# Folding hexacopter for weather instruments

**Who and why**
- Regional weather services take soundings from field sites. One person drives out, flies and packs up.
- The services own the aircraft and mend them in their own workshops.

**Flight**
- Carry a 1.5 kg instrument below the body, with 280 mm of clear height under it. Users make their own adapters.
- Hover for 21 minutes on about 1,000 W.
- Take-off mass with instrument: at most 10.5 kg.
- Full thrust: at least 1.8 times take-off weight.
- Land under control after losing one motor.
- Hold position by satellite and compass, undisturbed by the power wiring.

**Size**
- Open: at most 1.65 m across the rotors and 750 mm high.
- Packed: stands in an 850 mm circle with its propellers on. One person packs it without tools.

**Handling**
- A hand may press 80 N down on an open arm at the motor.
- Level landings on both sides of the gear, at twice take-off weight.
- Dry weather; grass and gravel.

**Must work with**
- The services' battery packs: 206 x 92 x 70 mm, 2.5 kg, 22.2 V, 22 Ah. A pack is changed in the field within two minutes, without tools, and stays in if the aircraft is stood on end.
- Their 2.4 GHz control and 915 MHz telemetry.

**Repair**
- A propeller, motor, arm or leg can be replaced singly with common hand tools.

**Volume and cost**
- 200 a year.
- Build cost at most €4,500, without battery and instrument.

## Design

**What the numbers ask of six rotors**

At 10.5 kg the aircraft weighs 103 N, so each rotor hovers at 17 N. If one motor stops, I also throttle back the one opposite. These two turn opposite ways, so the remaining four balance in torque, and each must give 26 N.

The span allows propellers of about 20 inches. With the arms folded down, the longer arms would reach the ground unless the legs grew too. I take 18-inch propellers on a 500 mm radius. Neighbouring tips pass 43 mm apart, and the span is 1,000 + 457 = 1,457 mm.

I expect 32 N at 5,500 rpm for 0.67 N m. Six rotors give 192 N, or 1.86 times the weight at the mass limit. The direct-drive motor is rated at 0.48 N m and peaks at 0.75. Hover at the limit needs 0.67 x 17/32 = 0.36 N m. Full thrust is for short bursts only.

The pack holds 22.2 x 22 = 488 Wh. Twenty-one minutes at 1,000 W takes 350 Wh, or 72 %.

**Folding six long arms into a small circle**

Sideways folding fails: the pivots are 161 mm apart and the motors sit 345 mm out, so each arm would lie across its neighbours. I fold the arms 85° downward, into the height that the legs already need. With the blades parked at 100° to their arms, their tips stay within a radius of about 365 mm, and the pods hang about 45 mm off the ground.

The tube is bought roll-wrapped carbon, 28 x 1.5 mm. I size each arm for 90 N upward, nearly three times full thrust. At the socket's key screws that gives 90 x 319 / 785 mm³ = 37 MPa. The key screws enter at the sides, where vertical bending is least.

**A hinge that doesn't rattle**

A plain cross pin would need clearance, and 345 mm of arm multiplies it. Here thrust presses the socket's heel on a bridge in the fork: 90 x 345 / 21 = 1.5 kN on about 110 mm², or 13 MPa. A sprung bar then wedges between the roof of its slot and a 5° land on the socket's tail, and draws the heel tight. The slope is shallow enough to lock itself: tan 5° is 0.09, less than the friction of two greased faces together.

A hand pushing down with 80 N loads the bar with 80 x 345 / 14 = 2.0 kN, so the bar is hardened 420 stainless, ground on its flats. Fork and socket are milled 6061. Only the four faces in the wedge's path are held to 0.03 mm. Two polyurethane washers brake the falling arm.

The wires run over the pivot pin and through the tube, so no arm lead hangs outside to snag.

**A body of flat plates**

A moulded shell would need large tools for 200 bodies a year. Two 3 mm plates, 40 mm apart, clamp the six forks and resist arm bending as a pair. The plates, panels and battery box are routed phenolic laminate. Carbon plate would be several times stiffer, but the cost aim goes against it. I keep carbon for the tubes and propellers.

Panels locate by tabs in slots. The cover is ASA, drawn over a simple male tool. Milled pods carry the motors and take heat from the speed controllers; one pod serves all six arms, anodised red at the front to show heading.

**Landing gear**

Two splayed legs on long skids need fewer joints than four separate legs, and leave the middle free. At twice the mass limit each skid takes 103 N, 115 mm outboard of its mount: 11.8 N m. The 25 x 1 mm carbon leg sees about 25 MPa. The lower plate is the weaker link. If half the moment goes each way, it crosses an 80 mm strip of 3 mm plate, which a slot for the battery box's wall cuts to 66 mm: 5.9 N m / 99 mm³ = 60 MPa, more than half of what I trust phenolic with. A 2 mm doubler spreads the mount's screws.

**Changing the pack in a field**

A pack strapped bare under the body would leave nothing to hang the instrument from. I put it in a box with a rear door, and the box's floor carries the instrument. The pack is strapped to a tray that runs in two printed nylon rails. The user pulls the plug, opens one toggle latch, swings the door aside and draws the tray out by a finger slot. The plug is also the hard isolation.

Stood on its tail, the aircraft leans about 26 N of pack and tray on the door. The latch pulls on a leaf-spring keeper, and its lever rests past dead centre.

**Keeping the sensors quiet**

The satellite receiver and compass stand on a mast, about 200 mm above the distribution board. The flight controller floats on four silicone balls: 1.8 N/mm under 50 g gives 30 Hz, half of the rotor speed in hover. The control aerial leaves through a rear side panel, beyond the door's swing; the telemetry aerial hangs under the same side of the body.

**Assembly and repair**

The lower plate takes the leg mounts, posts and board first. Finished arms follow, then panels, upper plate, mast, flight controller and cover. The box, legs and propellers go on last.

To change a motor, the grille and lamp board come off, the speed controller lifts away, and four screws are bare. To change an arm, its leads unplug in the pod and stay with the body while the pivot pin comes out. A leg hangs on one bolt at the body. Two more screws free it from its skid, and a spare leg comes with its lower fitting bonded in. The door's hinge, latch and keeper are riveted, and must be drilled out.

**Check against the brief**

- Payload of 1.5 kg: to be tested, as the thrust is an estimate. The box floor has no instrument holes; an adapter goes under its five M3 screws.
- Clear height: met, 316 mm below the floor's screw heads.
- Hover of 21 minutes on 1,000 W: to be tested. The energy is there; the power is an estimate.
- Mass: the budget is 6.9 kg plus 1.5 kg. A piece-by-piece estimate is nearer 7.7 kg, or 9.2 kg at take-off. Met on either figure, to be weighed.
- Thrust ratio: 1.86 at the mass limit, to be tested on a stand.
- Loss of a motor: to be tested. Four rotors need 0.54 N m each, above the continuous rating, so it must land at once. Control isn't shown: the two rotors beside the dead one turn alike, so tilting toward it also yaws. The flight controller must let the heading go.
- Compass and position hold: to be tested with the motors running.
- Open size: met, 1,457 mm across and 664 mm high.
- Packed: met, about 730 mm. Folding needs no tools.
- Hand load of 80 N: to be tested, after the bending of the bar and of the pivot pin, which takes about the same 2.0 kN, is worked out. Standing free at 9.2 kg, the aircraft tips first, at 90 x 210 / 294 = 64 N on a side arm. I have to ask the services whether it may. If not, the skids must stand wider and still clear the folded arms.
- Landing: to be tested by drops. Before that, the stress peak at the ends of the wall's slot, which my 60 MPa leaves out, must be calculated. If it is too high, the doubler must reach over the slot. A landing on one skid or on its tip loads the plate well beyond this case.
- Dry weather, grass and gravel: to be tested. The vents are open, so rain is excluded and grit can get in.
- Pack: fits and needs no tools. The two minutes and the hold on end are to be tested.
- Radios: both fitted, range to be tested.
- Single repairs: met by the layout.
- Cost: not costed, so the €4,500 is open until parts and work are quoted. Phenolic plates, stock tubes, shared pods and few moulds serve it. The milled arm parts are where I'd look first for savings.

Two trade-offs stay. The pivot pin's clearance leaves an estimated 0.5 mm of play at the rotor. A firmly wedged lock can need some 60 N to free, unless the arm is lifted first.

design.py (build123d, millimetres) builds the pieces and their assembly, and ends with product, the parts list, where each made piece names the folder of its shop programs. Its other words: bodies: what moves as one, the first standing still; joins: how the copies of a body hold; joints: a tree, each at 0 in the pose drawn; stops: copies that meet at the end of a range; followers: pushed along until they touch; springs: their two ends; cables: drawn only; order: each copy with the way it comes from, and how far; show: about six seconds of the product at work; pushed: stays until it is moved on; bends: pressed aside as the other moves; yearly: how many are made in a year; spec: the ratings, loads, sizes and flows of such a product; drives: what moves each axis; tools: tool points with their payload; balances: it walks, flies, swims or balances; tolerances: datums, sizes and fits that matter, by piece. Part 1 of 4:

FILE: design.py
"""Folding hexacopter with carbon arms, a battery box and two T-legs. The red pods, at -x, are the front."""
import math

from build123d import *


# Screw holes
M3, M3_CORE, M3_CLEAR = 3, 2.5, 3.4
M25, M25_CORE, M25_CLEAR = 2.5, 2.05, 2.9
M5, M5_CLEAR = 5, 5.3
DOG_D, DOG_L, DOG_HOLE = 2, 1, 2.1  # dog point of an ISO 4028 M3 set screw, and its hole in a tube
RIVET_HOLE = 2.5
CASE_TAP = 5  # depth of the threads in bought units
SEAT_PLAY = 0.05  # tube seats are bored so much over the tube
LEAD_IN = 0.4
SLIT = 1
CORNER_R = 3.5  # milled inside corners

# Body
ARM_ANGLES = [30 + 60 * k for k in range(6)]
SIDE_ANGLES = [60 * k for k in range(6)]
RED_ARMS = (2, 3)
BODY_Z = 411  # underside of the lower plate
LOWER_T, UPPER_T, BODY_GAP = 3, 3, 40
DECK_Z = BODY_Z + LOWER_T
CEILING_Z = DECK_Z + BODY_GAP
ROOF_Z = CEILING_Z + UPPER_T
PLATE_SIDE, PLATE_CORNER, PLATE_R = 141.5, 150.5, 3  # centre to a side and to a cut corner
HATCH_SIDE, HATCH_R = 90, 15  # opening in the upper plate
PANEL_T, PANEL_W, PANEL_OUT = 2, 92, 138
TAB_W, TAB_SLOT, TAB_END, TAB_RELIEF = 12, 2.2, 0.5, 2.5
PANEL_TABS = (-28, 28)
BODY_POST_R, BODY_POST_D = 122, 6
RADIO_SIDE, RADIO_PITCH = 300, 44
DOUBLER = (80, 60, 2)  # bonded on the lower plate over each leg
COVER_SIDE, COVER_CORNER, COVER_H, COVER_T = 131, 137.5, 20, 1.8  # drawn from 2 mm sheet
COVER_WALL_H, COVER_DRAFT, COVER_FACET, COVER_R = 16, 5, 14, 10
COVER_RIM_Z, COVER_SCREW_Z = 0.3, 6  # the trimmed rim stands clear of the plate
BRACKET_BAR, BRACKET_BACK = 10, -4.5

# Fold; x runs outward from the pivot
PIVOT_R, PIVOT_UP = 161, 9.5
PIVOT_Z = DECK_Z + PIVOT_UP
ARM_RISE, FOLD = 5, 85
PARKED = 100  # blades at this angle to their arms pass each other when folded
AXIS_UP = 8.5  # tube axis above the pivot
FORK_W, FORK_GAP, FORK_BACK = 37, 25, -34
FORK_BOTTOM, FORK_TOP = -PIVOT_UP, BODY_GAP - PIVOT_UP
FORK_BROW, FORK_BLEND = 24, 6.5
FORK_SCREWS = [(x, y) for x in (-14.5, -30) for y in (-15.5, 15.5)]
FORK_TAP, FORK_DRILL = 7, 8
EAR_R = 6
HEEL_X, BRIDGE_BACK, BRIDGE_Z = -8, -12.5, 18.5  # the heel bears on the bridge in flight
SILL_X, SILL_BACK, SILL_Z = -10, -24, -6  # a flat land on the keel of the folded arm lies against the sill
PIN_D, PIN_PLAY, PIN_HEAD_D, PIN_HEAD_H, PIN_TAP, PIN_DRILL = 5, 0.04, 7.5, 1.2, 7, 9
PIN_L, PIN_RELIEF, PIN_RELIEF_D = FORK_W - 0.2, 0.9, 4.6  # short, so that its screw clamps it in the fork
TONGUE_W, MOUTH_LEAD_IN = 22.8, 1
WASHER_D, WASHER_T, WASHER_SEAT, WASHER_FIT = 10, 2.5, 1, 0.2  # squeezed by 16 %, the two brake the fold with 1.3 N m, the moment of the arm's weight
LOCK_X, LOCK_Z, LOCK_D, LOCK_FLATS = -14, 11.5, 5, 4
LOCK_TRAVEL, LOCK_SLOT, LOCK_SLOT_R = 4.5, 4.06, 1.2
LOCK_WEDGE, LOCK_TAKE_UP = 5, 1.2  # the springs wedge the greased bar between the slot's roof and the tail's sloping land; the slot runs on for scatter and wear
LOCK_PLACE = 0.03  # plus or minus, on the faces that it draws tight
LOCK_ROOF = LOCK_Z + LOCK_FLATS / 2
LOCK_SLOT_Z = LOCK_ROOF - LOCK_SLOT / 2
TAIL_X, TAIL_NOSE_Z, TAIL_RAMP = -16, 7.5, (-10, -2)
SPRING_D, SPRING_WIRE, SPRING_L, SPRING_FREE, SPRING_COILS = 3.6, 0.4, 14, 20, 13
SPRING_SEAT_X = LOCK_X - LOCK_D / 2 - SPRING_L
SPRING_POCKET, SPRING_RELIEF = 4.2, 3.4
SPRING_Y = FORK_W / 2 - SPRING_POCKET / 2
LID_T, LID_FRONT, LID_BACK, LID_H = 0.91, -7.5, -33, 24
LID_SCREWS = [(-15, LOCK_Z - 8.5), (-15, LOCK_Z + 8.5)]
BAR_L, BAR_STUD, BAR_NECK, BAR_NECK_D = 39.4, 5, 1.3, 2.3
BUTTON_D, BUTTON_L, BUTTON_WAIST, BUTTON_GROOVE = 9, 7.5, 7.5, 2
BUTTON_KEY, BUTTON_KEY_L = 3, 2  # hexagon socket
SOCKET_W, SOCKET_BELOW, SOCKET_BEVEL, SOCKET_KEEL = 32, 20, 8, 14
SOCKET_FROM, SOCKET_TO, SOCKET_SEAT = 6.5, 50, 10
SOCKET_SCREW = (26, AXIS_UP - 16.6)
SOCKET_SCREW_SEAT, NOTCH_W = 6, 6.6
WIRE_WAY, ARCH_FLOOR, BUSHING_L, BUSHING_FIT = 14, -7, 7, 0.5

# Arm and pod; the pod's origin is where the motor's axis meets the tube's
TUBE_D, TUBE_WALL = 28, 1.5  # 40 MPa at three times full thrust
MOTOR_AT = 345  # from the pivot, along the arm
POD_L, POD_W, POD_WALL = 76, 68, 2.2
POD_BOTTOM, POD_TOP, POD_DECK = -9, 12.5, 3
NECK_W, NECK_END, NECK_BLEND, NECK_ROOM = 33, -58, 28, -45
COLLAR_D, COLLAR_FROM, COLLAR_TO, COLLAR_SEAT = 32, -74, -49, -52
COLLAR_CUT_Z, COLLAR_KEY_X = -4, -61
LUG_W, LUG_Z, LUG_SCREW_Z, LUG_SCREWS_X, LUG_SEAT = 10, -21.5, -17.8, (-70.3, -62.7), 5
TUBE_L = MOTOR_AT + COLLAR_SEAT - SOCKET_SEAT
TUBE_HOLES = (SOCKET_SCREW[0] - SOCKET_SEAT, MOTOR_AT + COLLAR_KEY_X - SOCKET_SEAT)
VENTS, VENT_PITCH, VENT_W, VENT_H = 8, 4.6, 2.4, 11.5
GRILLE_T, GRILLE_END = 1.5, -48
GRILLE_SCREWS = [(x, y) for x in (-22.5, 22.5) for y in (-24, 24)]
POD_BOSS_D, POD_TAP, POD_DRILL = 6, 6, 7.5
GRILLE_SLOT, GRILLE_PITCH, GRILLE_ACROSS = 3.6, 7, (22, 30, 32, 32, 32, 32, 32, 30, 22)
GRILLE_ALONG = ((20.5, 32), (26.5, 20))  # y and length of the side slots
ESC_L, ESC_W, ESC_H, ESC_X = 22, 34, 8, -7
ESC_EAR_W, ESC_EAR_T, ESC_EAR_PLAY = 10, 1.5, 0.3  # the ears of its heat spreader go over the lamp board's posts
BULLET_D, BULLET_L, BULLET_SLEEVE, BULLET_OUT, BULLET_Z, SUPPLY_PITCH, PHASE_PITCH = 3.5, 6, 4.6, 8.5, 2.4, 13, 5.2  # 3.5 mm bullet connectors
PAD_T, PAD_ROOM, PAD_L, PAD_W, PAD_X = 5, 3.75, 14, 28, -3  # squeezed by the lamp board, it presses the speed controller on the deck
LAMP_L, LAMP_W, LAMP_PITCH, LAMP_HOLE, LAMP_PLUG_Y, BOARD_T = 50, 20, 42, 2.7, 8, 1.6
ESC_Z = POD_TOP - POD_DECK - ESC_H
LAMP_Z = ESC_Z - PAD_ROOM

# Motor
MOTOR_D, MOTOR_BASE_D, MOTOR_BASE_H, MOTOR_FLOOR = 54, 53, 6, 5.5
MOTOR_SHOULDER, MOTOR_H, MOTOR_PCD = 29, 32, 25
MOTOR_SEAMS, MOTOR_SEAM = (20, 24), 0.7  # the band where the bell's cap meets its steel ring
MOTOR_WINDOW_R, MOTOR_WINDOW = 21, (18, 7)
STATOR_D, STATOR_H, STATOR_Z, STATOR_SLOTS, MOTOR_POLES = 48, 12, 10.5, 24, 28
YOKE_T, AIR_GAP, SHAFT_D, PILOT_D, BEARING_TUBE_D = 1.1, 0.3, 5, 4, 16
BEARING_D, BEARING_W, BEARINGS_Z = 11, 5, (2, 20)  # 685ZZ

# Propeller, 18 x 6.1 inch
HUB_D, HUB_H, HUB_PITCH, HUB_HOLE = 24, 6, 12, 3.2
CAP_D, CAP_T = 20, 1.9
BLADE_EDGE, BLADE_CAMBER, CAMBER_FROM = 0.3, 0.045, 52  # 32 N and 0.67 N m at 5500 rpm
# radius, leading edge, trailing edge, thickness, height of the chord on the blade's axis, pitch angle
BLADE = [(8, 8, -8, 5, 2.6, 0), (20, 8, -9, 4.6, 2.6, 5), (34, 10, -14, 4, 2.6, 15), (52, 14, -22, 3.6, 2.6, 21),
         (76, 17, -26, 3.2, 2.8, 18), (104, 16, -25, 2.8, 3.2, 13.5), (134, 14, -22, 2.4, 3.6, 10.5), (164, 11, -19, 2, 4, 8.5),
         (192, 8, -16, 1.6, 4.4, 7.5), (212, 5, -13, 1.3, 4.7, 6.5), (223, 1, -11, 1, 4.9, 6), (228.5, -4, -9, 0.7, 5, 6)]
BLADE_ANGLES = (255, 285, 150, 150, 315, 15)

# Landing gear
SKID_Y, SKID_D, SKID_L, SKID_WALL = 210, 16, 464, 1
SLEEVE_D, SLEEVE_L, SLEEVE_FROM, SLEEVE_GRIP = 42, 75, 154, 1.5
SLEEVE_WALL = (SLEEVE_D - SKID_D + SLEEVE_GRIP) / 2
SKID_Z = SLEEVE_D / 2
PLUG_D, PLUG_H, PLUG_STEM, PLUG_CORE, PLUG_GRIP = 18, 11, 12, 9, 0.8
LEG_D, LEG_WALL, LEG_SPLAY, LEG_HOLE_D = 25, 1, 16.5, 3.1
LEG_SPAN = (BODY_Z - SKID_Z) / math.cos(math.radians(LEG_SPLAY))
LEG_TOP_Y = SKID_Y - LEG_SPAN * math.sin(math.radians(LEG_SPLAY))
TEE_D, TEE_FLATS, TEE_FLAT_Z, TEE_SEAT, TEE_TOP, TEE_BEVEL = 30, 21, 18, 19.5, 38, 5
TEE_SCREW_Z, TEE_LUG_X, TEE_LUG_W, TEE_LUG_H, TEE_LUG_SCREW_X, TEE_LUG_R = 12.5, -22.5, 10, 8, -19, 1.7
TEE_SCREW_SEAT, TEE_SCREW_SEAT_D = 1, 6
TEE_KEY_Y = SKID_D / 2 + 2  # a key screw in the inboard wall keeps the skid from sliding and turning
TEE_SAW_D, TEE_SAW_X, TEE_SAW_Z = 32, 19, 11.5  # opposite the lug the slit frees only the skid's clamp, and the leg's seat stays a closed ring
SPIGOT_L, SPIGOT_BORE, SPIGOT_FLOOR, SPIGOT_GLUE = 35, 19, 3, 0.15  # bonded in the leg
STUB_D, STUB_L, STUB_PLAY, STUB_HOLE = 10, 11, 0.1, 3.1  # the skid's pinch screw passes through the spigot's stub
MOUNT_L, MOUNT_W, MOUNT_R, MOUNT_FLANGE, MOUNT_END, MOUNT_SEAT = 44, 34, 5, -12, -30, -6
MOUNT_SCREWS = [(x, y) for x in (-17.5, 17.5) for y in (-8, 12)]  # on the slanted face; +y is inboard
MOUNT_TAP, MOUNT_DRILL, MOUNT_BOLT_Z, MOUNT_FLATS, MOUNT_SLIT_Z = 6, 7, -22, 29, -13
LEG_L = round(LEG_SPAN + MOUNT_SEAT - TEE_SEAT, 1)
LEG_HOLE = LEG_L + MOUNT_BOLT_Z - MOUNT_SEAT

# Battery box
BOX_L, BOX_W, BOX_H = 262, 116, 90
BOX_Z = BODY_Z - BOX_H
BOX_FRONT = -129.5
FLOOR_L, FLOOR_W = 274, 134
BOX_TABS, FRONT_TABS = (-100, 0, 100), (-30, 30)
BOX_POSTS = [(-132.5, 0)] + [(x, y) for x in (-48, 90) for y in (-62, 62)]
BOX_POST_D, POST_TAP, POST_DRILL = 5, 8, 10
BOX_SLOT_L, BOX_SLOT_W = 50, 6
BOX_SLOTS = [(0, 45)] + [(x, z) for x in (-72, 72) for z in (27, 63)]
DOOR_TOP_GAP = 2.5
DOOR_LOBE, DOOR_LOBE_W = 2.5, 26  # keeps the bail out on the keeper's tip
DOOR_X = BOX_L / 2 + PANEL_T  # outer face; the door seats on the ends of both walls
DOOR_NOTCH_W, DOOR_NOTCH_Z, DOOR_NOTCH_R, DOOR_SWING = 20, 61, 4, 254  # until it meets the far leg's mount
TRIM_T, TRIM_LIP, TRIM_H = 0.8, 3, 24
LATCH_Z = 45  # latch and hinge, above the floor
HINGE_L, HINGE_W, HINGE_T, HINGE_KNUCKLE, HINGE_PIN, HINGE_HOLE_X, HINGE_HOLES = 30, 34, 0.9, 3.7, 1.9, 12, (-10, 10)
HINGE_X, HINGE_Y = DOOR_X + HINGE_KNUCKLE / 2, BOX_W / 2 + HINGE_KNUCKLE / 2
LATCH_L, LATCH_W, LATCH_T, LATCH_REACH, LATCH_WIRE, LATCH_TAB_R = 34, 20, 0.8, 15, 1.8, 6
LATCH_PIVOT, LATCH_BAIL_Z, LATCH_CROWN, LATCH_THROW, LATCH_RIVET, LATCH_BASE, LATCH_HOLES = 5, 3.6, 3.8, 4, 2, 18, (-6.5, -14)
LATCH_REST_X, LATCH_REST_W = -11.5, 3  # the shut lever lies on two rests of the base, 25 degrees past dead centre
LATCH_RELIEF = 0.7  # the lever's back ends so far short of the pivot, and clears the ears until it is fully open
KEEPER_T, KEEPER_W, KEEPER_ROOT_W, KEEPER_FROM, KEEPER_BEND, KEEPER_LIP, KEEPER_ANGLE, KEEPER_R = 0.76, 12, 20, -39.5, -64, 4.5, 70, 3.1
KEEPER_HOLES = [(-44, y) for y in (-5, 5)]
KEEPER_FREE, KEEPER_RECESS, KEEPER_DRAW = -49.5, 1, 0.5
LATCH_X = DOOR_X + KEEPER_T - KEEPER_DRAW - (LATCH_REACH - LATCH_WIRE)
BATTERY = (206, 92, 70)
SLED_L, SLED_W, SLED_T, SLED_UP, SLED_NOSE = 258, 108.4, 2, 4, 4  # the tray on which the pack slides out
SLED_GRIP, SLED_GRIP_BAR = (17, 64), 6  # finger slot
RAIL_L, RAIL_W, RAIL_H, RAIL_PLAY, RAIL_FLARE = 250, 6, 9.5, 0.3, (8, 1.2)
STRAP_W, STRAP_T, STRAP_X, STRAP_SLOT, STRAP_GRIP, BUCKLE = 20, 1.2, 60, (23.5, 3.4), 0.2, (24, 10, 3)
BATTERY_X = BOX_FRONT + PANEL_T + SLED_L / 2
STRIP, STRIP_Y, STRIP_ROOM = (190, 14, 3), 30, 2.1  # non-slip, squeezed by the straps
BATTERY_UP, BATTERY_R = SLED_UP + SLED_T + STRIP_ROOM, 4
END_PAD = (28.5, 40, 30)  # buffers before and behind the pack

# Mast
MAST_Y = -(PIVOT_R + FORK_SCREWS[0][0])
FOOT_L, FOOT_W, FOOT_T, FOOT_POST_D, FOOT_H, FOOT_SEAT, FOOT_SCREW_Z = 44, 16, 7, 16, 27, 7, 20
ROD_D, ROD_WALL, ROD_L = 10, 1, 155
MAST_WIRE_WAY, MAST_NOTCH_W, MAST_NOTCH_IN = 8, 9, 7.5  # the lead's plug passes
LEAD_SLOT_W, LEAD_SLOT_L, LEAD_SLOT_Z, LEAD_NOTCH = 5, 9, -5.5, (4, 5)  # the lead leaves the radome's skirt and enters the collar
HEAD_Z = ROOF_Z + FOOT_SEAT + ROD_L  # top of the rod
HEAD_D, HEAD_COLLAR_D, HEAD_COLLAR_L, HEAD_NECK, HEAD_T, HEAD_SCREW_Z, HEAD_PCD, HEAD_HOLE = 51, 15, 16, 4, 3, -13, 44.5, 2.4
HEAD_SCREW_ANGLE = 45
RADOME_D, RADOME_H, RADOME_SKIRT, RADOME_WALL, RADOME_R, RADOME_BORE, RADOME_PILOT = 44, 38, 9, 2, 3, 39, 1.7
GNSS_D, GNSS_H, GNSS_BASE, GNSS_FLAT = 36, 30, 8, -16
GNSS_SCREWS = [(5, y) for y in (-13, 13)]  # off centre, so that the compass goes on at one heading only

# Electrics
BOARD_SIDE, BOARD_R, BOARD_PITCH, BOARD_HOLE = 50, 5, (45, 52), 3.2
BOARD_POST_M = 3  # thread, major diameter
BOARD_POST_L = 8  # length
BOARD_POST_AF = 5.5  # width across flats
BOARD_POST_DEPTH = 4.0  # thread depth from each end; half of L where it runs right through
TRAY_POST_M = 3  # both threads, major diameter
TRAY_POST_PITCH = 0.5  # thread pitch
TRAY_POST_L = 20  # length of the hexagon, the height that it gives
TRAY_POST_STUD = 6  # stud length
TRAY_POST_AF = 5.5  # width across flats
TRAY_POST_DEPTH = 6  # female thread depth
BOARD_HOLES = [(x * BOARD_PITCH[0] / 2, y * BOARD_PITCH[1] / 2) for x in (-1, 1) for y in (-1, 1)]
BOARD_Z = DECK_Z + BOARD_POST_L
OUTLET_R, INLET_PADS, LEAD_HOLE = 40, [(35, -7), (35, 7)], 3.6  # solder pins of the arms' outlets, pads of the supply
TERMINAL, TERMINAL_TAP = (9, 9, 8), 7
RING_D, RING_T, RING_BARREL_D, RING_BARREL, RING_AXIS = 10, 1.5, 7, (7, 19), 3.2  # DIN 46235 cable lug, 10 mm2, M5
XT60, XT60_PITCH, XT60_HOLE = (16, 15.5, 8.2), 7.2, 2.7  # AMASS XT60
GH, GH_LATCH, GH_DEPTH = (6.25, 3.2, 5.7), (3, 0.95), 4  # JST GH, four ways
PLUG_FIT = 0.04  # the plugs sit tight in their sockets
TRAY_L, TRAY_W, TRAY_T, TAPE_T, TAPE = 88, 62, 1.5, 3, (36, 36)
DAMPER_D, DAMPER_H, DAMPER_WALL, DAMPER_HOLE, DAMPER_RIM, DAMPER_PITCH = 14, 10, 0.8, 7, (10, 1.5), (72, 48)  # 50 g on four balls: 30 Hz, half the rotors' speed in hover
DAMPER_PLATE_Z = BOARD_Z + BOARD_T + TRAY_POST_L
TRAY_Z = DAMPER_PLATE_Z + TRAY_T + DAMPER_H
CONTROLLER = (84, 44, 12)
CONTROLLER_Z = TRAY_Z + TRAY_T + TAPE_T
RADIO, RECEIVER, RECEIVER_AT = (54, 26, 10), (30, 18, 8), (58, 84)
POWER_MODULE, INLET_SCREWS = (28, 28, 24), 21  # hangs behind the rear panel
MAIN_PLUG, MAIN_PITCH, MAIN_KEY, MAIN_FIT, INLET_SHROUD = (26, 13), 13, 3, 0.09, 10  # two-pole plug, held by its sprung 8 mm contacts
INLET_Y, INLET_Z, PLUG_OUT = -25, 19, 24  # on the rear panel
BEACON, BEACON_Y, BEACON_SCREWS, BEACON_WIRE_WAY = (32, 38, 15), 17, 26, 9
LENS_D, LENS_H, LENS_STEM, LENS_TRAVEL = 11, 3, 3, 1  # the lit lens is the arming button
ANTENNA_HOLE, ANTENNA_SIDE, ANTENNA_OUT = 4, 60, (40, 10)  # the receiver's whip leaves the far rear panel, above the door and beyond its swing
ANTENNA_LIP_D, ANTENNA_LIP_T = 6.5, 1.5  # its bushing has a lip on each side of the panel
WHIP_D, WHIP_TIP = 1.5, 31  # the straight tip is a quarter wave at 2.4 GHz
WHIP_R, WHIP_DROOP = 80, 55  # the bow that its heat-shrink sleeve is set to
SMA_D, SMA_HOLE, SMA_L, SMA_AF, SMA_NUT, SMA_IN, SMA_BODY = 6.35, 6.5, 11.4, 8, 2, 5, 9  # SMA bulkhead socket, 1/4-36
AERIAL_SIDE, AERIAL_AT, AERIAL_D, AERIAL_L = 120, (124, 20), 9, 75  # the telemetry aerial hangs under the far side of the body
COAX_FERRULE_D, COAX_PLUG_L, RADIO_PORT_X = 4, 10, 14

UP = (Align.CENTER, Align.CENTER, Align.MIN)
DOWN = (Align.CENTER, Align.CENTER, Align.MAX)


def polar(r, angle, across=0):
    a = math.radians(angle)
    return r * math.cos(a) - across * math.sin(a), r * math.sin(a) + across * math.cos(a)


def outline(*corners):
    """A polygon; a third number rounds that corner."""
    with BuildSketch() as sketch:
        with BuildLine():
            Polyline([c[:2] for c in corners], close=True)
        make_face()
        for c in corners:
            if len(c) > 2:
                fillet(sketch.vertices().sort_by_distance((c[0], c[1], 0))[0], c[2])
    return sketch.sketch


def cut_hexagon(side, corner, radius):
    """The body's plan: a hexagon with its corners cut square to the arms."""
    half = (side - corner * math.cos(math.radians(30))) / math.sin(math.radians(30))
    return outline(*[(*polar(corner, a, s * half), radius) for a in ARM_ANGLES for s in (-1, 1)])


def tapped(d, core, thread, drilled):
    """A blind tapped hole, down from z = 0."""
    with BuildPart() as hole:
        Cylinder(d / 2, thread, align=DOWN)
        Cylinder(core / 2, drilled, align=DOWN)
    return hole.part


def turned(*profile):
    """A solid of revolution about z, from (radius, z) corners."""
    with BuildPart() as part:
        with BuildSketch(Plane.XZ):
            add(outline(*profile))
        revolve(axis=Axis.Z)
    return part.part


def tube_seat(d, depth):
    """A bore for a tube, down from z = 0, with its lead-in."""
    r = (d + SEAT_PLAY) / 2
    return turned((0, 0), (r + LEAD_IN, 0), (r, -LEAD_IN), (r, -depth), (0, -depth))


def tube(d, wall, length):
    with BuildPart() as part:
        with BuildSketch():
            Circle(d / 2)
            Circle(d / 2 - wall, mode=Mode.SUBTRACT)
        extrude(amount=length)
    return part.part


def block(size, radius=0):
    with BuildPart() as part:
        Box(*size, align=UP)
        if radius:
            fillet(part.edges().filter_by(Axis.Z), radius)
    return part.part


# ---------------------------------------------------------------- body

def tab_slots(places):
    """Slots for panel tabs, at (x, y, angle)."""
    with BuildSketch() as slots:
        with Locations(*[Location((x, y), a) for x, y, a in places]):
            SlotCenterToCenter(TAB_W - TAB_END, TAB_SLOT)
    return slots.sketch


def tabbed_panel(length, height, tabs, below, above):
    """A panel that stands on y = 0, with tabs through the plates below and above."""
    with BuildSketch() as panel:
        Rectangle(length, height, align=(Align.CENTER, Align.MIN))
        with Locations(*[(x, (height + above - below) / 2) for x in tabs]):
            Rectangle(TAB_W, height + above + below)
        with Locations(*[(x + s * (TAB_W + TAB_RELIEF) / 2, y) for x in tabs for s in (-1, 1) for y in (0, height)]):
            Circle(TAB_RELIEF / 2, mode=Mode.SUBTRACT)  # the cutter's reliefs
    return panel.sketch


PLATE_SCREWS = [polar(PIVOT_R + x, a, y) for a in ARM_ANGLES for x, y in FORK_SCREWS]
BODY_POSTS = [polar(BODY_POST_R, a) for a in SIDE_ANGLES]
LEG_SCREWS = [polar(LEG_TOP_Y - y, a, x) for a in (270, 90) for x, y in MOUNT_SCREWS]
PANEL_SLOTS = [(*polar(PANEL_OUT - PANEL_T / 2, a, t), a + 90) for a in SIDE_ANGLES for t in PANEL_TABS]
WALL_SLOTS = [(x, s * (BOX_W - PANEL_T) / 2, 0) for s in (-1, 1) for x in BOX_TABS] + [(BOX_FRONT + PANEL_T / 2, y, 90) for y in FRONT_TABS]
AERIAL_XY = polar(AERIAL_AT[0], AERIAL_SIDE, AERIAL_AT[1])


def make_lower_plate():
    with BuildPart() as plate:
        with BuildSketch():
            add(cut_hexagon(PLATE_SIDE, PLATE_CORNER, PLATE_R))
            add(tab_slots(PANEL_SLOTS + WALL_SLOTS), mode=Mode.SUBTRACT)
            with Locations(*PLATE_SCREWS, *BODY_POSTS, *LEG_SCREWS, *BOX_POSTS, *BOARD_HOLES):
                Circle(M3_CLEAR / 2, mode=Mode.SUBTRACT)
            with Locations(AERIAL_XY):
                Circle(SMA_HOLE / 2, mode=Mode.SUBTRACT)
        extrude(amount=LOWER_T)
    return plate.part


def make_leg_doubler():
    with BuildPart() as doubler:
        add(block(DOUBLER, 12))
        with Locations(*[(x, y, DOUBLER[2]) for x, y in MOUNT_SCREWS]):
            Hole(M3_CLEAR / 2)
    return doubler.part


def make_upper_plate():
    with BuildSketch() as hatch:
        RegularPolygon(HATCH_SIDE, 6, major_radius=False)
        fillet(hatch.vertices(), HATCH_R)
    with BuildPart() as plate:
        with BuildSketch():
            add(cut_hexagon(PLATE_SIDE, PLATE_CORNER, PLATE_R))
            add(hatch.sketch, mode=Mode.SUBTRACT)
            add(tab_slots(PANEL_SLOTS), mode=Mode.SUBTRACT)
            with Locations(*PLATE_SCREWS, *BODY_POSTS):
                Circle(M3_CLEAR / 2, mode=Mode.SUBTRACT)
            with Locations((0, MAST_Y)):
                RectangleRounded(MAST_NOTCH_W, 2 * MAST_NOTCH_IN, 2, mode=Mode.SUBTRACT)  # under the mast's foot, open to the edge
        extrude(amount=UPPER_T)
    return plate.part


def make_side_panel():
    with BuildPart() as panel:
        extrude(tabbed_panel(PANEL_W, BODY_GAP, PANEL_TABS, LOWER_T, UPPER_T), amount=PANEL_T, dir=(0, 0, 1))
    return panel.part


def make_radio_panel():
    with BuildPart() as panel:
        add(make_side_panel())
        with Locations((0, BODY_GAP / 2, PANEL_T)), GridLocations(RADIO_PITCH, 0, 2, 1):
            Hole(M3_CLEAR / 2)
    return panel.part


def make_aerial_panel():
    with BuildPart() as panel:
        add(make_side_panel())
        with Locations((*ANTENNA_OUT, PANEL_T)):
            Hole(ANTENNA_HOLE / 2)
    return panel.part


def make_rear_panel():
    with BuildPart() as panel:
        add(make_side_panel())
        with BuildSketch():
            with Locations((INLET_Y, INLET_Z)):
                RectangleRounded(MAIN_PLUG[0] + 0.4, MAIN_PLUG[1] + 0.4, 2)
                with GridLocations(0, INLET_SCREWS, 1, 2):
                    Circle(M25_CLEAR / 2)
            with Locations((BEACON_Y, BODY_GAP / 2)):
                Circle(BEACON_WIRE_WAY / 2)
                with GridLocations(0, BEACON_SCREWS, 1, 2):
                    Circle(M25_CLEAR / 2)
        extrude(amount=PANEL_T, mode=Mode.SUBTRACT)
    return panel.part


def cover_form(inset, rim=COVER_RIM_Z):
    """The cover's outside, or with its wall as inset, the tool that it is drawn over."""
    lean = math.tan(math.radians(COVER_DRAFT))
    knee = COVER_WALL_H - 0.75 * inset
    levels = [(rim, inset + rim * lean), (knee, inset + knee * lean), (COVER_H - inset, COVER_FACET + 0.2 * inset)]
    with BuildPart() as form:
        for z, step in levels:
            with BuildSketch(Plane.XY.offset(z)):
                add(cut_hexagon(COVER_SIDE - step, COVER_CORNER - step, COVER_R + COVER_FACET - step))
        loft(ruled=True)
        fillet(form.edges().filter_by(lambda e: abs((e @ 0).Z - knee) + abs((e @ 1).Z - knee) < 0.01), 4.5 - inset)
    return form.part


def cover_wall(angle, inset=0):
    """The leaning wall at a screw, its normal outward."""
    at = Rot(0, 0, angle) * Pos(COVER_SIDE - COVER_SCREW_Z * math.tan(math.radians(COVER_DRAFT)), 0, COVER_SCREW_Z)
    return at * Rot(0, 90 - COVER_DRAFT, 0) * Pos(0, 0, -inset)


def make_cover():
    with BuildPart() as cover:
        add(cover_form(0))
        add(cover_form(COVER_T), mode=Mode.SUBTRACT)
        with Locations(*[cover_wall(a) for a in SIDE_ANGLES]):
            Cylinder(M3_CLEAR / 2, 4 * COVER_T, mode=Mode.SUBTRACT)
    return cover.part


BRACKET_HEEL = COVER_SIDE - COVER_T / math.cos(math.radians(COVER_DRAFT)) - BODY_POST_R  # from the post's axis


def make_cover_bracket():
    lean = BRACKET_BAR * math.tan(math.radians(COVER_DRAFT))
    with BuildPart() as bracket:
        with BuildSketch(Plane.XZ):
            add(outline((BRACKET_BACK, 0), (BRACKET_HEEL, 0), (BRACKET_HEEL - lean, BRACKET_BAR), (BRACKET_BACK, BRACKET_BAR)))
        extrude(amount=BRACKET_BAR / 2, both=True)
        Cylinder(M3_CLEAR / 2, BRACKET_BAR, align=UP, mode=Mode.SUBTRACT)
        with Locations(Pos(-BODY_POST_R, 0, 0) * cover_wall(0, COVER_T)):
            Cylinder(M3 / 2, BRACKET_HEEL - lean, align=DOWN, mode=Mode.SUBTRACT)
    return bracket.part


# ---------------------------------------------------------------- fold

def lock_slot(play=0):
    with BuildSketch() as slot:
        with Locations((LOCK_X + (LOCK_TAKE_UP - LOCK_TRAVEL) / 2, LOCK_SLOT_Z)):
            RectangleRounded(LOCK_TRAVEL + LOCK_D + LOCK_TAKE_UP + play, LOCK_SLOT + play, LOCK_SLOT_R)
    return slot.sketch


def pivot_lead_in():
    """The countersink of the pivot's bore, down from z = 0."""
    return turned((0, 0), (PIN_D / 2 + LEAD_IN, 0), (PIN_D / 2, -LEAD_IN), (0, -LEAD_IN))


def fork_profile():
    front = [polar(EAR_R, ARM_RISE), (EAR_R / math.cos(math.radians(ARM_RISE)) - FORK_BROW * math.tan(math.radians(ARM_RISE)), FORK_BROW, 2)]
    with BuildSketch() as profile:
        add(outline((FORK_BACK, FORK_BOTTOM), (-9.5, FORK_BOTTOM), (-6, -EAR_R, FORK_BLEND), (0, -EAR_R), *front,
                    (-2, FORK_BROW, FORK_BLEND), (HEEL_X, FORK_TOP), (FORK_BACK, FORK_TOP)))
        Circle(EAR_R)
    return profile.sketch


def fork_mouth():
    """The channel for the socket's tail and the wires, seen along the arm."""
    y = FORK_GAP / 2
    return outline((-y, SILL_Z, CORNER_R), (y, SILL_Z, CORNER_R), (y, BRIDGE_Z, CORNER_R), (-y, BRIDGE_Z, CORNER_R))


def fork_back(x):
    """The room between the cheeks, behind the bridge or the sill."""
    y = FORK_GAP / 2
    return outline((FORK_BACK - 10, -y), (x, -y, CORNER_R), (x, y, CORNER_R), (FORK_BACK - 10, y))


def fork_throat():
    """The room in front of the sill."""
    y = FORK_GAP / 2
    return outline((-y, FORK_BOTTOM - 10), (y, FORK_BOTTOM - 10), (y, BRIDGE_Z, CORNER_R), (-y, BRIDGE_Z, CORNER_R))


def spring_pocket():
    with BuildSketch() as pocket:
        with Locations(((SPRING_SEAT_X + LOCK_X) / 2, LOCK_SLOT_Z)):
            Rectangle(LOCK_X - SPRING_SEAT_X, LOCK_SLOT)
        with Locations((SPRING_SEAT_X + SPRING_RELIEF / 2, LOCK_SLOT_Z)):
            SlotCenterToCenter(LOCK_SLOT, SPRING_RELIEF, rotation=90)  # gives the spring a flat seat
    return pocket.sketch


def make_fork():
    cheeks = [Plane.XZ.offset(FORK_W / 2), Plane.XZ.offset(SPRING_POCKET - FORK_W / 2)]
    with BuildPart() as fork:
        with BuildSketch(Plane.XZ):
            add(fork_profile())
            add(lock_slot(), mode=Mode.SUBTRACT)
            Circle(PIN_D / 2, mode=Mode.SUBTRACT)
        extrude(amount=FORK_W / 2, both=True)
        with BuildSketch(Plane.YZ):
            add(fork_mouth())
        extrude(amount=-FORK_BACK, both=True, mode=Mode.SUBTRACT)
        with BuildSketch(Plane.YZ.offset(SILL_X)):
            add(fork_throat())
        extrude(amount=BODY_GAP, dir=(1, 0, 0), mode=Mode.SUBTRACT)
        with Locations((HEEL_X, 0, 0)):
            Box(BODY_GAP, FORK_GAP, 2 * BODY_GAP, align=(Align.MIN, Align.CENTER, Align.CENTER), mode=Mode.SUBTRACT)
        with BuildSketch():  # leads the friction washers in between the ears
            y = FORK_GAP / 2
            add(outline((EAR_R - MOUTH_LEAD_IN, -y), (EAR_R + 1, -y - MOUTH_LEAD_IN - 1), (EAR_R + 1, y + MOUTH_LEAD_IN + 1), (EAR_R - MOUTH_LEAD_IN, y)))
        extrude(amount=BODY_GAP, both=True, mode=Mode.SUBTRACT)
        with Locations(*[Location((0, s * FORK_W / 2, 0), (-90 * s, 0, 0)) for s in (-1, 1)]):
            add(pivot_lead_in(), mode=Mode.SUBTRACT)
        for x, way in ((BRIDGE_BACK, 1), (SILL_BACK, -1)):
            with BuildSketch(Plane.XY.offset(LOCK_Z)):
                add(fork_back(x))
            extrude(amount=BODY_GAP, dir=(0, 0, way), mode=Mode.SUBTRACT)
        for cheek in cheeks:
            with BuildSketch(cheek):
                add(spring_pocket())
            extrude(amount=SPRING_POCKET, dir=(0, 1, 0), mode=Mode.SUBTRACT)
        with Locations(*[Location((x, 0, z), (90, 0, 0)) for x, z in LID_SCREWS]):
            Cylinder(M25 / 2, FORK_W, mode=Mode.SUBTRACT)
        with Locations(*[Location((x, y, z), (turn, 0, 0)) for x, y in FORK_SCREWS for z, turn in ((FORK_TOP, 0), (FORK_BOTTOM, 180))]):
            add(tapped(M3, M3_CORE, FORK_TAP, FORK_DRILL), mode=Mode.SUBTRACT)
    return fork.part


def socket_section():
    y, top, low = SOCKET_W / 2, AXIS_UP + SOCKET_W / 2, AXIS_UP - SOCKET_BELOW
    half = [(SOCKET_KEEL / 2, low), (y, low + y - SOCKET_KEEL / 2), (y, top - SOCKET_BEVEL), (y - SOCKET_BEVEL, top)]
    return outline(*half, *[(-a, b) for a, b in reversed(half)])


def level(x, z):
    """From the fork's axes to the arm's."""
    return polar(x, -ARM_RISE, z)


def land(x):
    """A point of the tail's land, which rises toward the heel."""
    wedge = math.radians(LOCK_WEDGE)
    return level(x, LOCK_Z - LOCK_FLATS / 2 / math.cos(wedge) + (x - LOCK_X) * math.tan(wedge))


def socket_profile():
    """The side view, with the tail: the lock bar wedges on its land, and its ramp pushes the bar aside."""
    top, low, folded = AXIS_UP + SOCKET_W / 2, AXIS_UP - SOCKET_BELOW, FOLD - ARM_RISE
    heel = (HEEL_X + top * math.sin(math.radians(ARM_RISE))) / math.cos(math.radians(ARM_RISE))
    stop = polar(SILL_X, folded, SILL_Z + 0.5)
    keel = (SILL_X - low * math.sin(math.radians(folded))) / math.cos(math.radians(folded))
    return outline((SOCKET_TO, low), (SOCKET_TO, top), (heel, top), (*land(HEEL_X), CORNER_R), (*land(TAIL_X), 0.5),
                   (*level(TAIL_X, TAIL_NOSE_Z), 1), (*level(*TAIL_RAMP), 3), (-4, -EAR_R, 4), (stop[0], -EAR_R, CORNER_R), stop, (keel, low))


def wire_arch():
    top = AXIS_UP + WIRE_WAY / 2
    with BuildSketch() as arch:
        with Locations((0, (top + ARCH_FLOOR) / 2)):
            SlotOverall(top - ARCH_FLOOR, WIRE_WAY, rotation=90)
    return arch.sketch


def screw_notch():
    with BuildSketch() as notch:
        with Locations((SOCKET_SCREW[0], SOCKET_SCREW[1] - NOTCH_W / 2)):
            SlotCenterToCenter(NOTCH_W, NOTCH_W, rotation=90)
    return notch.sketch


def make_socket():
    with BuildPart() as socket:
        with BuildSketch(Plane.YZ):
            add(socket_section())
            with Locations((0, AXIS_UP)):
                Circle(WIRE_WAY / 2, mode=Mode.SUBTRACT)
        extrude(amount=SOCKET_TO, both=True)
        with BuildSketch(Plane.XZ):
            add(socket_profile())
            Circle(PIN_D / 2, mode=Mode.SUBTRACT)
            with Locations((SOCKET_SCREW[0], AXIS_UP)):
                Circle(M3 / 2, mode=Mode.SUBTRACT)  # a key screw in each wall
        extrude(amount=SOCKET_W, both=True, mode=Mode.INTERSECT)
        with BuildSketch(Plane.YZ.offset(SOCKET_FROM)):  # the tongue and its two ears
            Rectangle(2 * SOCKET_W, 2 * SOCKET_W)
            Rectangle(TONGUE_W, 2 * SOCKET_W, mode=Mode.SUBTRACT)
            add(wire_arch())
        extrude(amount=SOCKET_W, dir=(-1, 0, 0), mode=Mode.SUBTRACT)
        with Locations(*[Location((0, s * (TONGUE_W / 2 - WASHER_SEAT), 0), (-90 * s, 0, 0)) for s in (-1, 1)]):
            Cylinder(WASHER_D / 2, WASHER_T, align=UP, mode=Mode.SUBTRACT)
            add(pivot_lead_in(), mode=Mode.SUBTRACT)
        with Locations(Location((SOCKET_TO, 0, AXIS_UP), (0, 90, 0))):
            add(tube_seat(TUBE_D, SOCKET_TO - SOCKET_SEAT), mode=Mode.SUBTRACT)
        with Locations((0, 0, AXIS_UP)):
            Box(4 * SOCKET_TO, SLIT, SOCKET_W, align=DOWN, mode=Mode.SUBTRACT)
        with BuildSketch(Plane.XZ.offset(-SOCKET_SCREW_SEAT)):
            add(screw_notch())
        extrude(amount=SOCKET_W, dir=(0, 1, 0), mode=Mode.SUBTRACT)
        with Locations(Location((SOCKET_SCREW[0], 0, SOCKET_SCREW[1]), (90, 0, 0))):
            Cylinder(M3 / 2, SOCKET_W, align=UP, mode=Mode.SUBTRACT)
            Cylinder(M3_CLEAR / 2, SOCKET_W, align=DOWN, mode=Mode.SUBTRACT)
    return socket.part


def make_pivot_pin():
    r, head, neck = (PIN_D - PIN_PLAY) / 2, PIN_HEAD_D / 2, PIN_RELIEF_D / 2
    with BuildPart() as pin:
        add(turned((0, -PIN_HEAD_H), (head, -PIN_HEAD_H), (head, 0), (neck, 0), (neck, PIN_RELIEF), (r, PIN_RELIEF), (r, PIN_L - 0.3), (r - 0.3, PIN_L), (0, PIN_L)))
        with Locations((0, 0, PIN_L)):
            add(tapped(M3, M3_CORE, PIN_TAP, PIN_DRILL), mode=Mode.SUBTRACT)
    return pin.part


def make_lock_bar():
    z, end, lead_in = BAR_L / 2, BAR_L / 2 + BAR_STUD, (LOCK_D - LOCK_FLATS) / 2
    half = [(LOCK_D / 2, z - lead_in), (LOCK_FLATS / 2, z), (BAR_NECK_D / 2, z), (BAR_NECK_D / 2, z + BAR_NECK), (M3 / 2, z + BAR_NECK), (M3 / 2, end - 0.4), (M3 / 2 - 0.4, end), (0, end)]
    with BuildPart() as bar:
        add(turned(*half, *[(r, -h) for r, h in reversed(half)]))
        for angle in (0, -LOCK_WEDGE):  # one pair of flats for the slot and one for the land, so that the bar fits either way round
            with Locations(Rot(0, 0, angle)), GridLocations(0, LOCK_FLATS + LOCK_D, 1, 2):
                Box(LOCK_D, LOCK_D, 2 * end, mode=Mode.SUBTRACT)
    return bar.part


def make_lock_button():
    with BuildPart() as button:
        Cylinder(BUTTON_D / 2, BUTTON_L, align=UP)
        chamfer(button.edges().group_by(Axis.Z)[-1], 0.6)
        with BuildSketch(Plane.XY.offset((BUTTON_L - BUTTON_GROOVE) / 2)):  # finger groove
            Circle(BUTTON_D)
            Circle(BUTTON_WAIST / 2, mode=Mode.SUBTRACT)
        extrude(amount=BUTTON_GROOVE, mode=Mode.SUBTRACT)
        Cylinder(M3 / 2, BUTTON_L - BUTTON_KEY_L, align=UP, mode=Mode.SUBTRACT)
        with BuildSketch(Plane.XY.offset(BUTTON_L)):
            RegularPolygon(BUTTON_KEY / 2, 6, major_radius=False)
        extrude(amount=-BUTTON_KEY_L, mode=Mode.SUBTRACT)
    return button.part


def make_lock_spring():
    return tube(SPRING_D, SPRING_WIRE, SPRING_L)


def make_spring_cover():
    with BuildPart() as lid:
        with BuildSketch():
            with Locations(((LID_FRONT + LID_BACK) / 2, LOCK_Z)):
                RectangleRounded(LID_FRONT - LID_BACK, LID_H, 2)
            add(lock_slot(0.5), mode=Mode.SUBTRACT)
            with Locations(*LID_SCREWS):
                Circle(M25_CLEAR / 2, mode=Mode.SUBTRACT)
        extrude(amount=LID_T)
    return lid.part


# ---------------------------------------------------------------- arm and pod

def make_arm_tube():
    with BuildPart() as arm:
        add(tube(TUBE_D, TUBE_WALL, TUBE_L))
        with Locations(*[Location((0, 0, z), (90, 0, 0)) for z in TUBE_HOLES]):
            Cylinder(DOG_HOLE / 2, 2 * TUBE_D, mode=Mode.SUBTRACT)
    return arm.part


def pod_plan(end, inset=0):
    """The oval, blended into the neck."""
    with BuildSketch() as plan:
        SlotOverall(POD_L - 2 * inset, POD_W - 2 * inset)
        Rectangle(-NECK_END + 20, NECK_W - 2 * inset, align=(Align.MAX, Align.CENTER))
        fillet(plan.vertices().filter_by_position(Axis.X, -POD_L / 2, -POD_L / 4), NECK_BLEND + inset)
        with Locations((end, 0)):
            Rectangle(2 * POD_L, 2 * POD_W, align=(Align.MIN, Align.CENTER), mode=Mode.INTERSECT)
    return plan.sketch


def pod_room():
    with BuildSketch() as room:
        add(pod_plan(NECK_ROOM, POD_WALL))
        with Locations(*[Location((x, y), math.degrees(math.atan2(y, x))) for x, y in GRILLE_SCREWS]):
            Circle(POD_BOSS_D / 2, mode=Mode.SUBTRACT)
        offset(amount=-CORNER_R)
        offset(amount=CORNER_R)  # rounds the corners to the cutter
    return room.sketch

def collar_section():
    with BuildSketch() as section:
        Circle(COLLAR_D / 2)
        Rectangle(LUG_W, -LUG_Z, align=(Align.CENTER, Align.MAX))
        fillet(section.vertices().filter_by_position(Axis.Y, LUG_Z + 1, -1), CORNER_R)
        chamfer(section.vertices().group_by(Axis.Y)[0], 0.8)
    return section.sketch


def neck_section():
    with BuildSketch() as section:
        Circle(COLLAR_D / 2)
        with Locations((0, (POD_TOP + POD_BOTTOM) / 2)):
            Rectangle(NECK_W, POD_TOP - POD_BOTTOM)
        fillet(section.vertices().filter_by(lambda v: abs(v.X) < NECK_W / 2 - 1), CORNER_R)
    return section.sketch


def motor_windows(count):
    with BuildSketch() as windows:
        with PolarLocations(MOTOR_WINDOW_R, count):
            SlotOverall(*MOTOR_WINDOW, rotation=90)
    return windows.sketch


MOTOR_SCREWS = [polar(MOTOR_PCD / 2, 90 * k) for k in range(4)]
LAMP_SCREWS = [(0, s * LAMP_PITCH / 2) for s in (-1, 1)]
VENT_PLACES = [((k - (VENTS - 1) / 2) * VENT_PITCH, 0) for k in range(VENTS)]
SINK_D = 6.8  # ISO 10642 M3


def make_pod():
    ceiling = POD_TOP - POD_DECK
    with BuildPart() as pod:
        with BuildSketch(Plane.XY.offset(POD_BOTTOM)):
            add(pod_plan(COLLAR_TO))
        extrude(amount=POD_TOP - POD_BOTTOM)
        with BuildSketch(Plane.YZ.offset(NECK_END)):
            add(neck_section())
        extrude(amount=COLLAR_TO - NECK_END)
        with BuildSketch(Plane.YZ.offset(COLLAR_FROM)):
            add(collar_section())
        extrude(amount=COLLAR_TO - COLLAR_FROM)
        with Locations((NECK_END, 0, -COLLAR_D / 2)):  # the lug ends at the neck
            Box(COLLAR_D, COLLAR_D, COLLAR_D, align=(Align.MIN, Align.CENTER, Align.MAX), mode=Mode.SUBTRACT)
        with BuildSketch(Plane.XY.offset(POD_BOTTOM)):
            add(pod_room())
        extrude(amount=ceiling - POD_BOTTOM, mode=Mode.SUBTRACT)
        with Locations(*[(x, y, ceiling) for x, y in LAMP_SCREWS]):  # posts for the lamp board
            Cylinder(POD_BOSS_D / 2, ceiling - LAMP_Z, align=DOWN)
        with BuildSketch(Plane.XY.offset(ceiling)):
            add(motor_windows(2))
        extrude(amount=POD_DECK, mode=Mode.SUBTRACT)
        with Locations(*[Location((x, y, ceiling), (180, 0, 0)) for x, y in MOTOR_SCREWS]):
            add(turned((0, 0), (SINK_D / 2, 0), (M3_CLEAR / 2, (M3_CLEAR - SINK_D) / 2), (M3_CLEAR / 2, -POD_DECK), (0, -POD_DECK)), mode=Mode.SUBTRACT)
        with Locations(*[Location((x, y, z), (180, 0, 0)) for z, places in ((POD_BOTTOM, GRILLE_SCREWS), (LAMP_Z, LAMP_SCREWS)) for x, y in places]):
            add(tapped(M25, M25_CORE, POD_TAP, POD_DRILL), mode=Mode.SUBTRACT)
        for side in (-1, 1):
            with BuildSketch(Plane.XZ.offset(side * POD_W / 2)):
                with Locations(*VENT_PLACES):
                    SlotOverall(VENT_H, VENT_W, rotation=90)
            extrude(amount=7.5, dir=(0, side, 0), mode=Mode.SUBTRACT)
        with Locations(Location((COLLAR_FROM, 0, 0), (0, -90, 0))):
            add(tube_seat(TUBE_D, COLLAR_SEAT - COLLAR_FROM), mode=Mode.SUBTRACT)
            Cylinder(WIRE_WAY / 2, NECK_ROOM - COLLAR_FROM + 1, align=DOWN, mode=Mode.SUBTRACT)
        with Locations((NECK_END, 0, COLLAR_CUT_Z)):  # frees the clamp's jaws from the neck
            Box(SLIT, 2 * COLLAR_D, COLLAR_D, align=(Align.MAX, Align.CENTER, Align.MAX), mode=Mode.SUBTRACT)
        with Locations((COLLAR_FROM, 0, POD_BOTTOM - 3)):
            Box(POD_L, SLIT, COLLAR_D, align=DOWN, mode=Mode.SUBTRACT)
        with Locations(Location((COLLAR_KEY_X, 0, 0), (90, 0, 0))):
            Cylinder(M3 / 2, 2 * COLLAR_D, mode=Mode.SUBTRACT)  # a key screw in each wall
        with Locations(*[Location((x, 0, LUG_SCREW_Z), (90, 0, 0)) for x in LUG_SCREWS_X]):
            Cylinder(M25 / 2, COLLAR_D, align=UP, mode=Mode.SUBTRACT)
            Cylinder(M25_CLEAR / 2, COLLAR_D, align=DOWN, mode=Mode.SUBTRACT)
            with Locations((0, 0, -LUG_W / 2)):
                Cylinder(LUG_SEAT / 2, COLLAR_D, align=DOWN, mode=Mode.SUBTRACT)
    return pod.part


def make_grille():
    with BuildPart() as grille:
        with BuildSketch():
            add(pod_plan(GRILLE_END))
            for k, length in enumerate(GRILLE_ACROSS):
                with Locations(((k - len(GRILLE_ACROSS) // 2) * GRILLE_PITCH, 0)):
                    SlotOverall(length, GRILLE_SLOT, rotation=90, mode=Mode.SUBTRACT)
            for y, length in GRILLE_ALONG:
                with Locations((0, -y), (0, y)):
                    SlotOverall(length, GRILLE_SLOT, mode=Mode.SUBTRACT)
            with Locations(*GRILLE_SCREWS):
                Circle(M25_CLEAR / 2, mode=Mode.SUBTRACT)
        extrude(amount=GRILLE_T)
    return grille.part


def make_lamp_board():
    with BuildPart() as board:
        add(block((LAMP_W, LAMP_L, BOARD_T), 2))
        with Locations(*[(x, y, BOARD_T) for x, y in LAMP_SCREWS]):
            Hole(LAMP_HOLE / 2)
    return board.part


def make_red_lamp_board():
    """The same board, with red LEDs, for the two front pods."""
    return make_lamp_board()


def make_lamp_pad():
    return block((PAD_L, PAD_W, PAD_T), 1)


def port(x, y, z, angle):
    """The mouth of a socket in an upright wall that faces that way; its z points out, its y up."""
    return Pos(x, y, z) * Rot(0, 0, angle) * Location(Plane.YZ)


def signal_section(fit=0):
    """A signal plug, keyed by its latch."""
    with BuildSketch() as section:
        Rectangle(GH[0] + fit, GH[1] + fit)
        with Locations((0, GH[1] / 2)):
            Rectangle(GH_LATCH[0], 2 * GH_LATCH[1])
    return section.sketch


def signal_socket():
    with BuildPart() as socket:
        extrude(signal_section(), amount=-GH_DEPTH)
    return socket.part


def make_signal_plug():
    with BuildPart() as plug:
        with BuildSketch(Plane.XY.offset(-GH_DEPTH)):
            add(signal_section(PLUG_FIT))
        extrude(amount=GH[2])
    return plug.part


def make_bullet_plug():
    pin, sleeve = (BULLET_D + PLUG_FIT) / 2, BULLET_SLEEVE / 2
    return turned((0, -BULLET_L), (pin - 0.5, -BULLET_L), (pin, 0.5 - BULLET_L), (pin, 0), (sleeve, 0), (sleeve, BULLET_OUT, 0.5), (0, BULLET_OUT))


def make_bullet_socket():
    bore, sleeve = (BULLET_D - PLUG_FIT) / 2, BULLET_SLEEVE / 2
    return turned((0, BULLET_L + 0.2), (bore, BULLET_L + 0.2), (bore, 0.3), (bore + 0.3, 0), (sleeve, 0), (sleeve, BULLET_OUT, 0.5), (0, BULLET_OUT))


ESC_SIGNAL = port(ESC_X - ESC_L / 2, 0, BULLET_Z, 180)
ESC_PLUS, ESC_MINUS = (port(ESC_X - ESC_L / 2, s * SUPPLY_PITCH / 2, BULLET_Z, 180) for s in (1, -1))
ESC_PHASES = [port(ESC_X + ESC_L / 2, k * PHASE_PITCH, BULLET_Z, 0) for k in (-1, 0, 1)]


def make_speed_controller():
    with BuildPart() as esc:
        with Locations((ESC_X, 0)):
            add(block((ESC_L, ESC_W, ESC_H), 2))
        with BuildSketch(Plane.XY.offset(ESC_H)):
            SlotCenterToCenter(LAMP_PITCH, ESC_EAR_W, rotation=90)
            with Locations(*LAMP_SCREWS):
                Circle((POD_BOSS_D + ESC_EAR_PLAY) / 2, mode=Mode.SUBTRACT)
        extrude(amount=-ESC_EAR_T)
        with Locations(ESC_PLUS):  # a pin for plus and a socket for minus: the leads can't be crossed
            Cylinder(BULLET_D / 2, BULLET_L, align=UP)
        with Locations(ESC_MINUS, *ESC_PHASES):
            Cylinder(BULLET_D / 2, BULLET_L + 0.2, align=DOWN, mode=Mode.SUBTRACT)
        with Locations(ESC_SIGNAL):
            add(signal_socket(), mode=Mode.SUBTRACT)
    return esc.part


def oval_grommet(length, width, depth, wall):
    """Lines a slot along y, up from z = 0; its flange lies below."""
    slot = lambda more: SlotOverall(length + more, width + more, rotation=90)
    with BuildPart() as grommet:
        with BuildSketch():
            slot(BUSHING_FIT)
        extrude(amount=depth)
        with BuildSketch():
            slot(BUSHING_FIT + 1.2)
        extrude(amount=-wall)
        with BuildSketch():
            slot(-2 * wall)
        extrude(amount=depth, both=True, mode=Mode.SUBTRACT)
    return grommet.part


def make_deck_grommet():
    return oval_grommet(*MOTOR_WINDOW, POD_DECK, 1)


# ---------------------------------------------------------------- motor and propeller

def make_motor_base():
    r, top = BEARING_D / 2, BEARINGS_Z[1] + BEARING_W
    with BuildPart() as base:
        add(turned((r, 0), (MOTOR_BASE_D / 2 - 0.6, 0), (MOTOR_BASE_D / 2, 0.6), (MOTOR_BASE_D / 2, MOTOR_BASE_H), (MOTOR_BASE_D / 2 - 1, MOTOR_BASE_H),
                   (MOTOR_BASE_D / 2 - 1, MOTOR_FLOOR), (BEARING_TUBE_D / 2 + 1, MOTOR_FLOOR), (BEARING_TUBE_D / 2 + 1, STATOR_Z), (BEARING_TUBE_D / 2, STATOR_Z),
                   (BEARING_TUBE_D / 2, top), (r, top), (r, BEARINGS_Z[1]), (r - 0.8, BEARINGS_Z[1]), (r - 0.8, BEARINGS_Z[0] + BEARING_W), (r, BEARINGS_Z[0] + BEARING_W)))
        with BuildSketch():
            add(motor_windows(4))
            with Locations(*MOTOR_SCREWS):
                Circle(M3 / 2)
        extrude(amount=MOTOR_FLOOR, mode=Mode.SUBTRACT)
    return base.part


def make_motor_stator():
    with BuildPart() as stator:
        with BuildSketch(Plane.XY.offset(STATOR_Z)):
            Circle(STATOR_D / 2)
            with PolarLocations(STATOR_D / 2 - 3, STATOR_SLOTS, 180 / STATOR_SLOTS):
                Rectangle(10, 0.6, mode=Mode.SUBTRACT)
            Circle(BEARING_TUBE_D / 2, mode=Mode.SUBTRACT)
        extrude(amount=STATOR_H)
        with Locations((0, 0, STATOR_Z + STATOR_H / 2)), PolarLocations(STATOR_D / 2 - 4.5, STATOR_SLOTS):
            Box(6.5, 3.5, STATOR_H + 4)  # a coil on each tooth
    return stator.part


def make_motor_bearing():
    with BuildPart() as bearing:
        add(tube(BEARING_D, (BEARING_D - SHAFT_D) / 2, BEARING_W))
        with Locations((0, 0, -BEARING_W + 0.3), (0, 0, BEARING_W - 0.3)):
            add(tube(BEARING_D - 1.6, 1.2, BEARING_W), mode=Mode.SUBTRACT)  # shields
    return bearing.part


BELL_HUB_Z = BEARINGS_Z[1] + BEARING_W + 1


def make_motor_bell():
    r = MOTOR_D / 2
    with BuildPart() as bell:
        add(turned((r - YOKE_T, MOTOR_BASE_H + 1), (r, MOTOR_BASE_H + 1), (r, MOTOR_SHOULDER - 1), (r - 1.5, MOTOR_SHOULDER + 0.5), (HUB_D / 2, MOTOR_H - 0.5), (HUB_D / 2, MOTOR_H),
                   (SHAFT_D / 2, MOTOR_H), (SHAFT_D / 2, BELL_HUB_Z - 0.95), (3.4, BELL_HUB_Z - 0.95), (3.4, BELL_HUB_Z), (9, BELL_HUB_Z), (10, MOTOR_H - 2.5), (r - YOKE_T, MOTOR_SHOULDER - 1.7)))
        with Locations(*[(0, 0, z) for z in MOTOR_SEAMS]):
            add(tube(MOTOR_D + MOTOR_SEAM, MOTOR_SEAM, MOTOR_SEAM), mode=Mode.SUBTRACT)
        with Locations((0, 0, MOTOR_H)):
            with PolarLocations(18.5, 6, 30):
                Cylinder(5, 6, align=DOWN, mode=Mode.SUBTRACT)  # cooling windows
            with GridLocations(HUB_PITCH, 0, 2, 1):
                Cylinder(M3 / 2, 5, align=DOWN, mode=Mode.SUBTRACT)
    return bell.part


def make_motor_magnets():
    inner, outer = STATOR_D / 2 + AIR_GAP, MOTOR_D / 2 - YOKE_T
    with BuildPart() as magnets:
        with Locations((0, 0, STATOR_Z)):
            add(tube(2 * outer, outer - inner, STATOR_H + 1))
            with PolarLocations(outer, MOTOR_POLES):
                Box(6, 1, STATOR_H, align=UP, mode=Mode.SUBTRACT)
    return magnets.part


def make_motor_shaft():
    r, clip = SHAFT_D / 2, BEARINGS_Z[0] - 0.05
    return turned((0, 0.5), (r, 0.5), (r, clip - 0.7), (r + 1, clip - 0.7), (r + 1, clip), (r - 0.02, clip), (r - 0.02, BELL_HUB_Z - 0.95), (r, BELL_HUB_Z - 0.95),
                  (r, MOTOR_H), (PILOT_D / 2 - 0.02, MOTOR_H), (PILOT_D / 2 - 0.02, MOTOR_H + 4.5), (PILOT_D / 2 - 0.5, MOTOR_H + 5), (0, MOTOR_H + 5))


def blade_section(x, lead, trail, thick, height, pitch):
    """An undercambered aerofoil; the camber fades out toward the hub."""
    camber = BLADE_CAMBER * (lead - trail) / math.cos(math.radians(pitch)) ** 2 * min(1, (x - BLADE[0][0]) / (CAMBER_FROM - BLADE[0][0]))

    def side(way):
        points = []
        for u in (0, 0.06, 0.16, 0.3, 0.5, 0.75, 1):
            y = lead + u * (trail - lead)
            mean = height + y * math.tan(math.radians(pitch)) + 4 * camber * u * (1 - u)
            fullness = u ** 0.6 * (1 - u) / 0.347
            points.append(Vector(x, y, mean + way * (BLADE_EDGE + (thick - BLADE_EDGE) * fullness) / 2))
        return points
    back, face = side(1), side(-1)
    steps = [0, 0.08, 0.18, 0.32, 0.51, 0.75, 1]
    return Face(Wire([Edge.make_spline(back, parameters=steps), Edge.make_line(back[-1], face[-1]), Edge.make_spline(face, parameters=steps), Edge.make_line(face[0], back[0])]))


def propeller(hand):
    """Hand 1 turns anticlockwise from above, -1 clockwise."""
    with BuildPart() as blade:
        loft([blade_section(*row) for row in BLADE])
    one = blade.part if hand > 0 else mirror(blade.part, Plane.XZ)
    with BuildPart() as part:
        Cylinder(HUB_D / 2, HUB_H, align=UP)
        with PolarLocations(0, 2):
            add(one)
        with Locations((0, 0, HUB_H)):
            Hole(PILOT_D / 2)
            with GridLocations(HUB_PITCH, 0, 2, 1):
                Hole(HUB_HOLE / 2)
    return part.part


def make_propeller_ccw():
    return propeller(1)


def make_propeller_cw():
    return propeller(-1)


def make_propeller_cap():
    with BuildPart() as cap:
        with BuildSketch():
            Circle(CAP_D / 2)
            with GridLocations(HUB_PITCH, 0, 2, 1):
                Circle(M3_CLEAR / 2, mode=Mode.SUBTRACT)
        extrude(amount=CAP_T)
    return cap.part


# ---------------------------------------------------------------- landing gear

MOUNT_FACE = Rot(LEG_SPLAY, 0, 0)  # the face under the lower plate, in the leg's axes
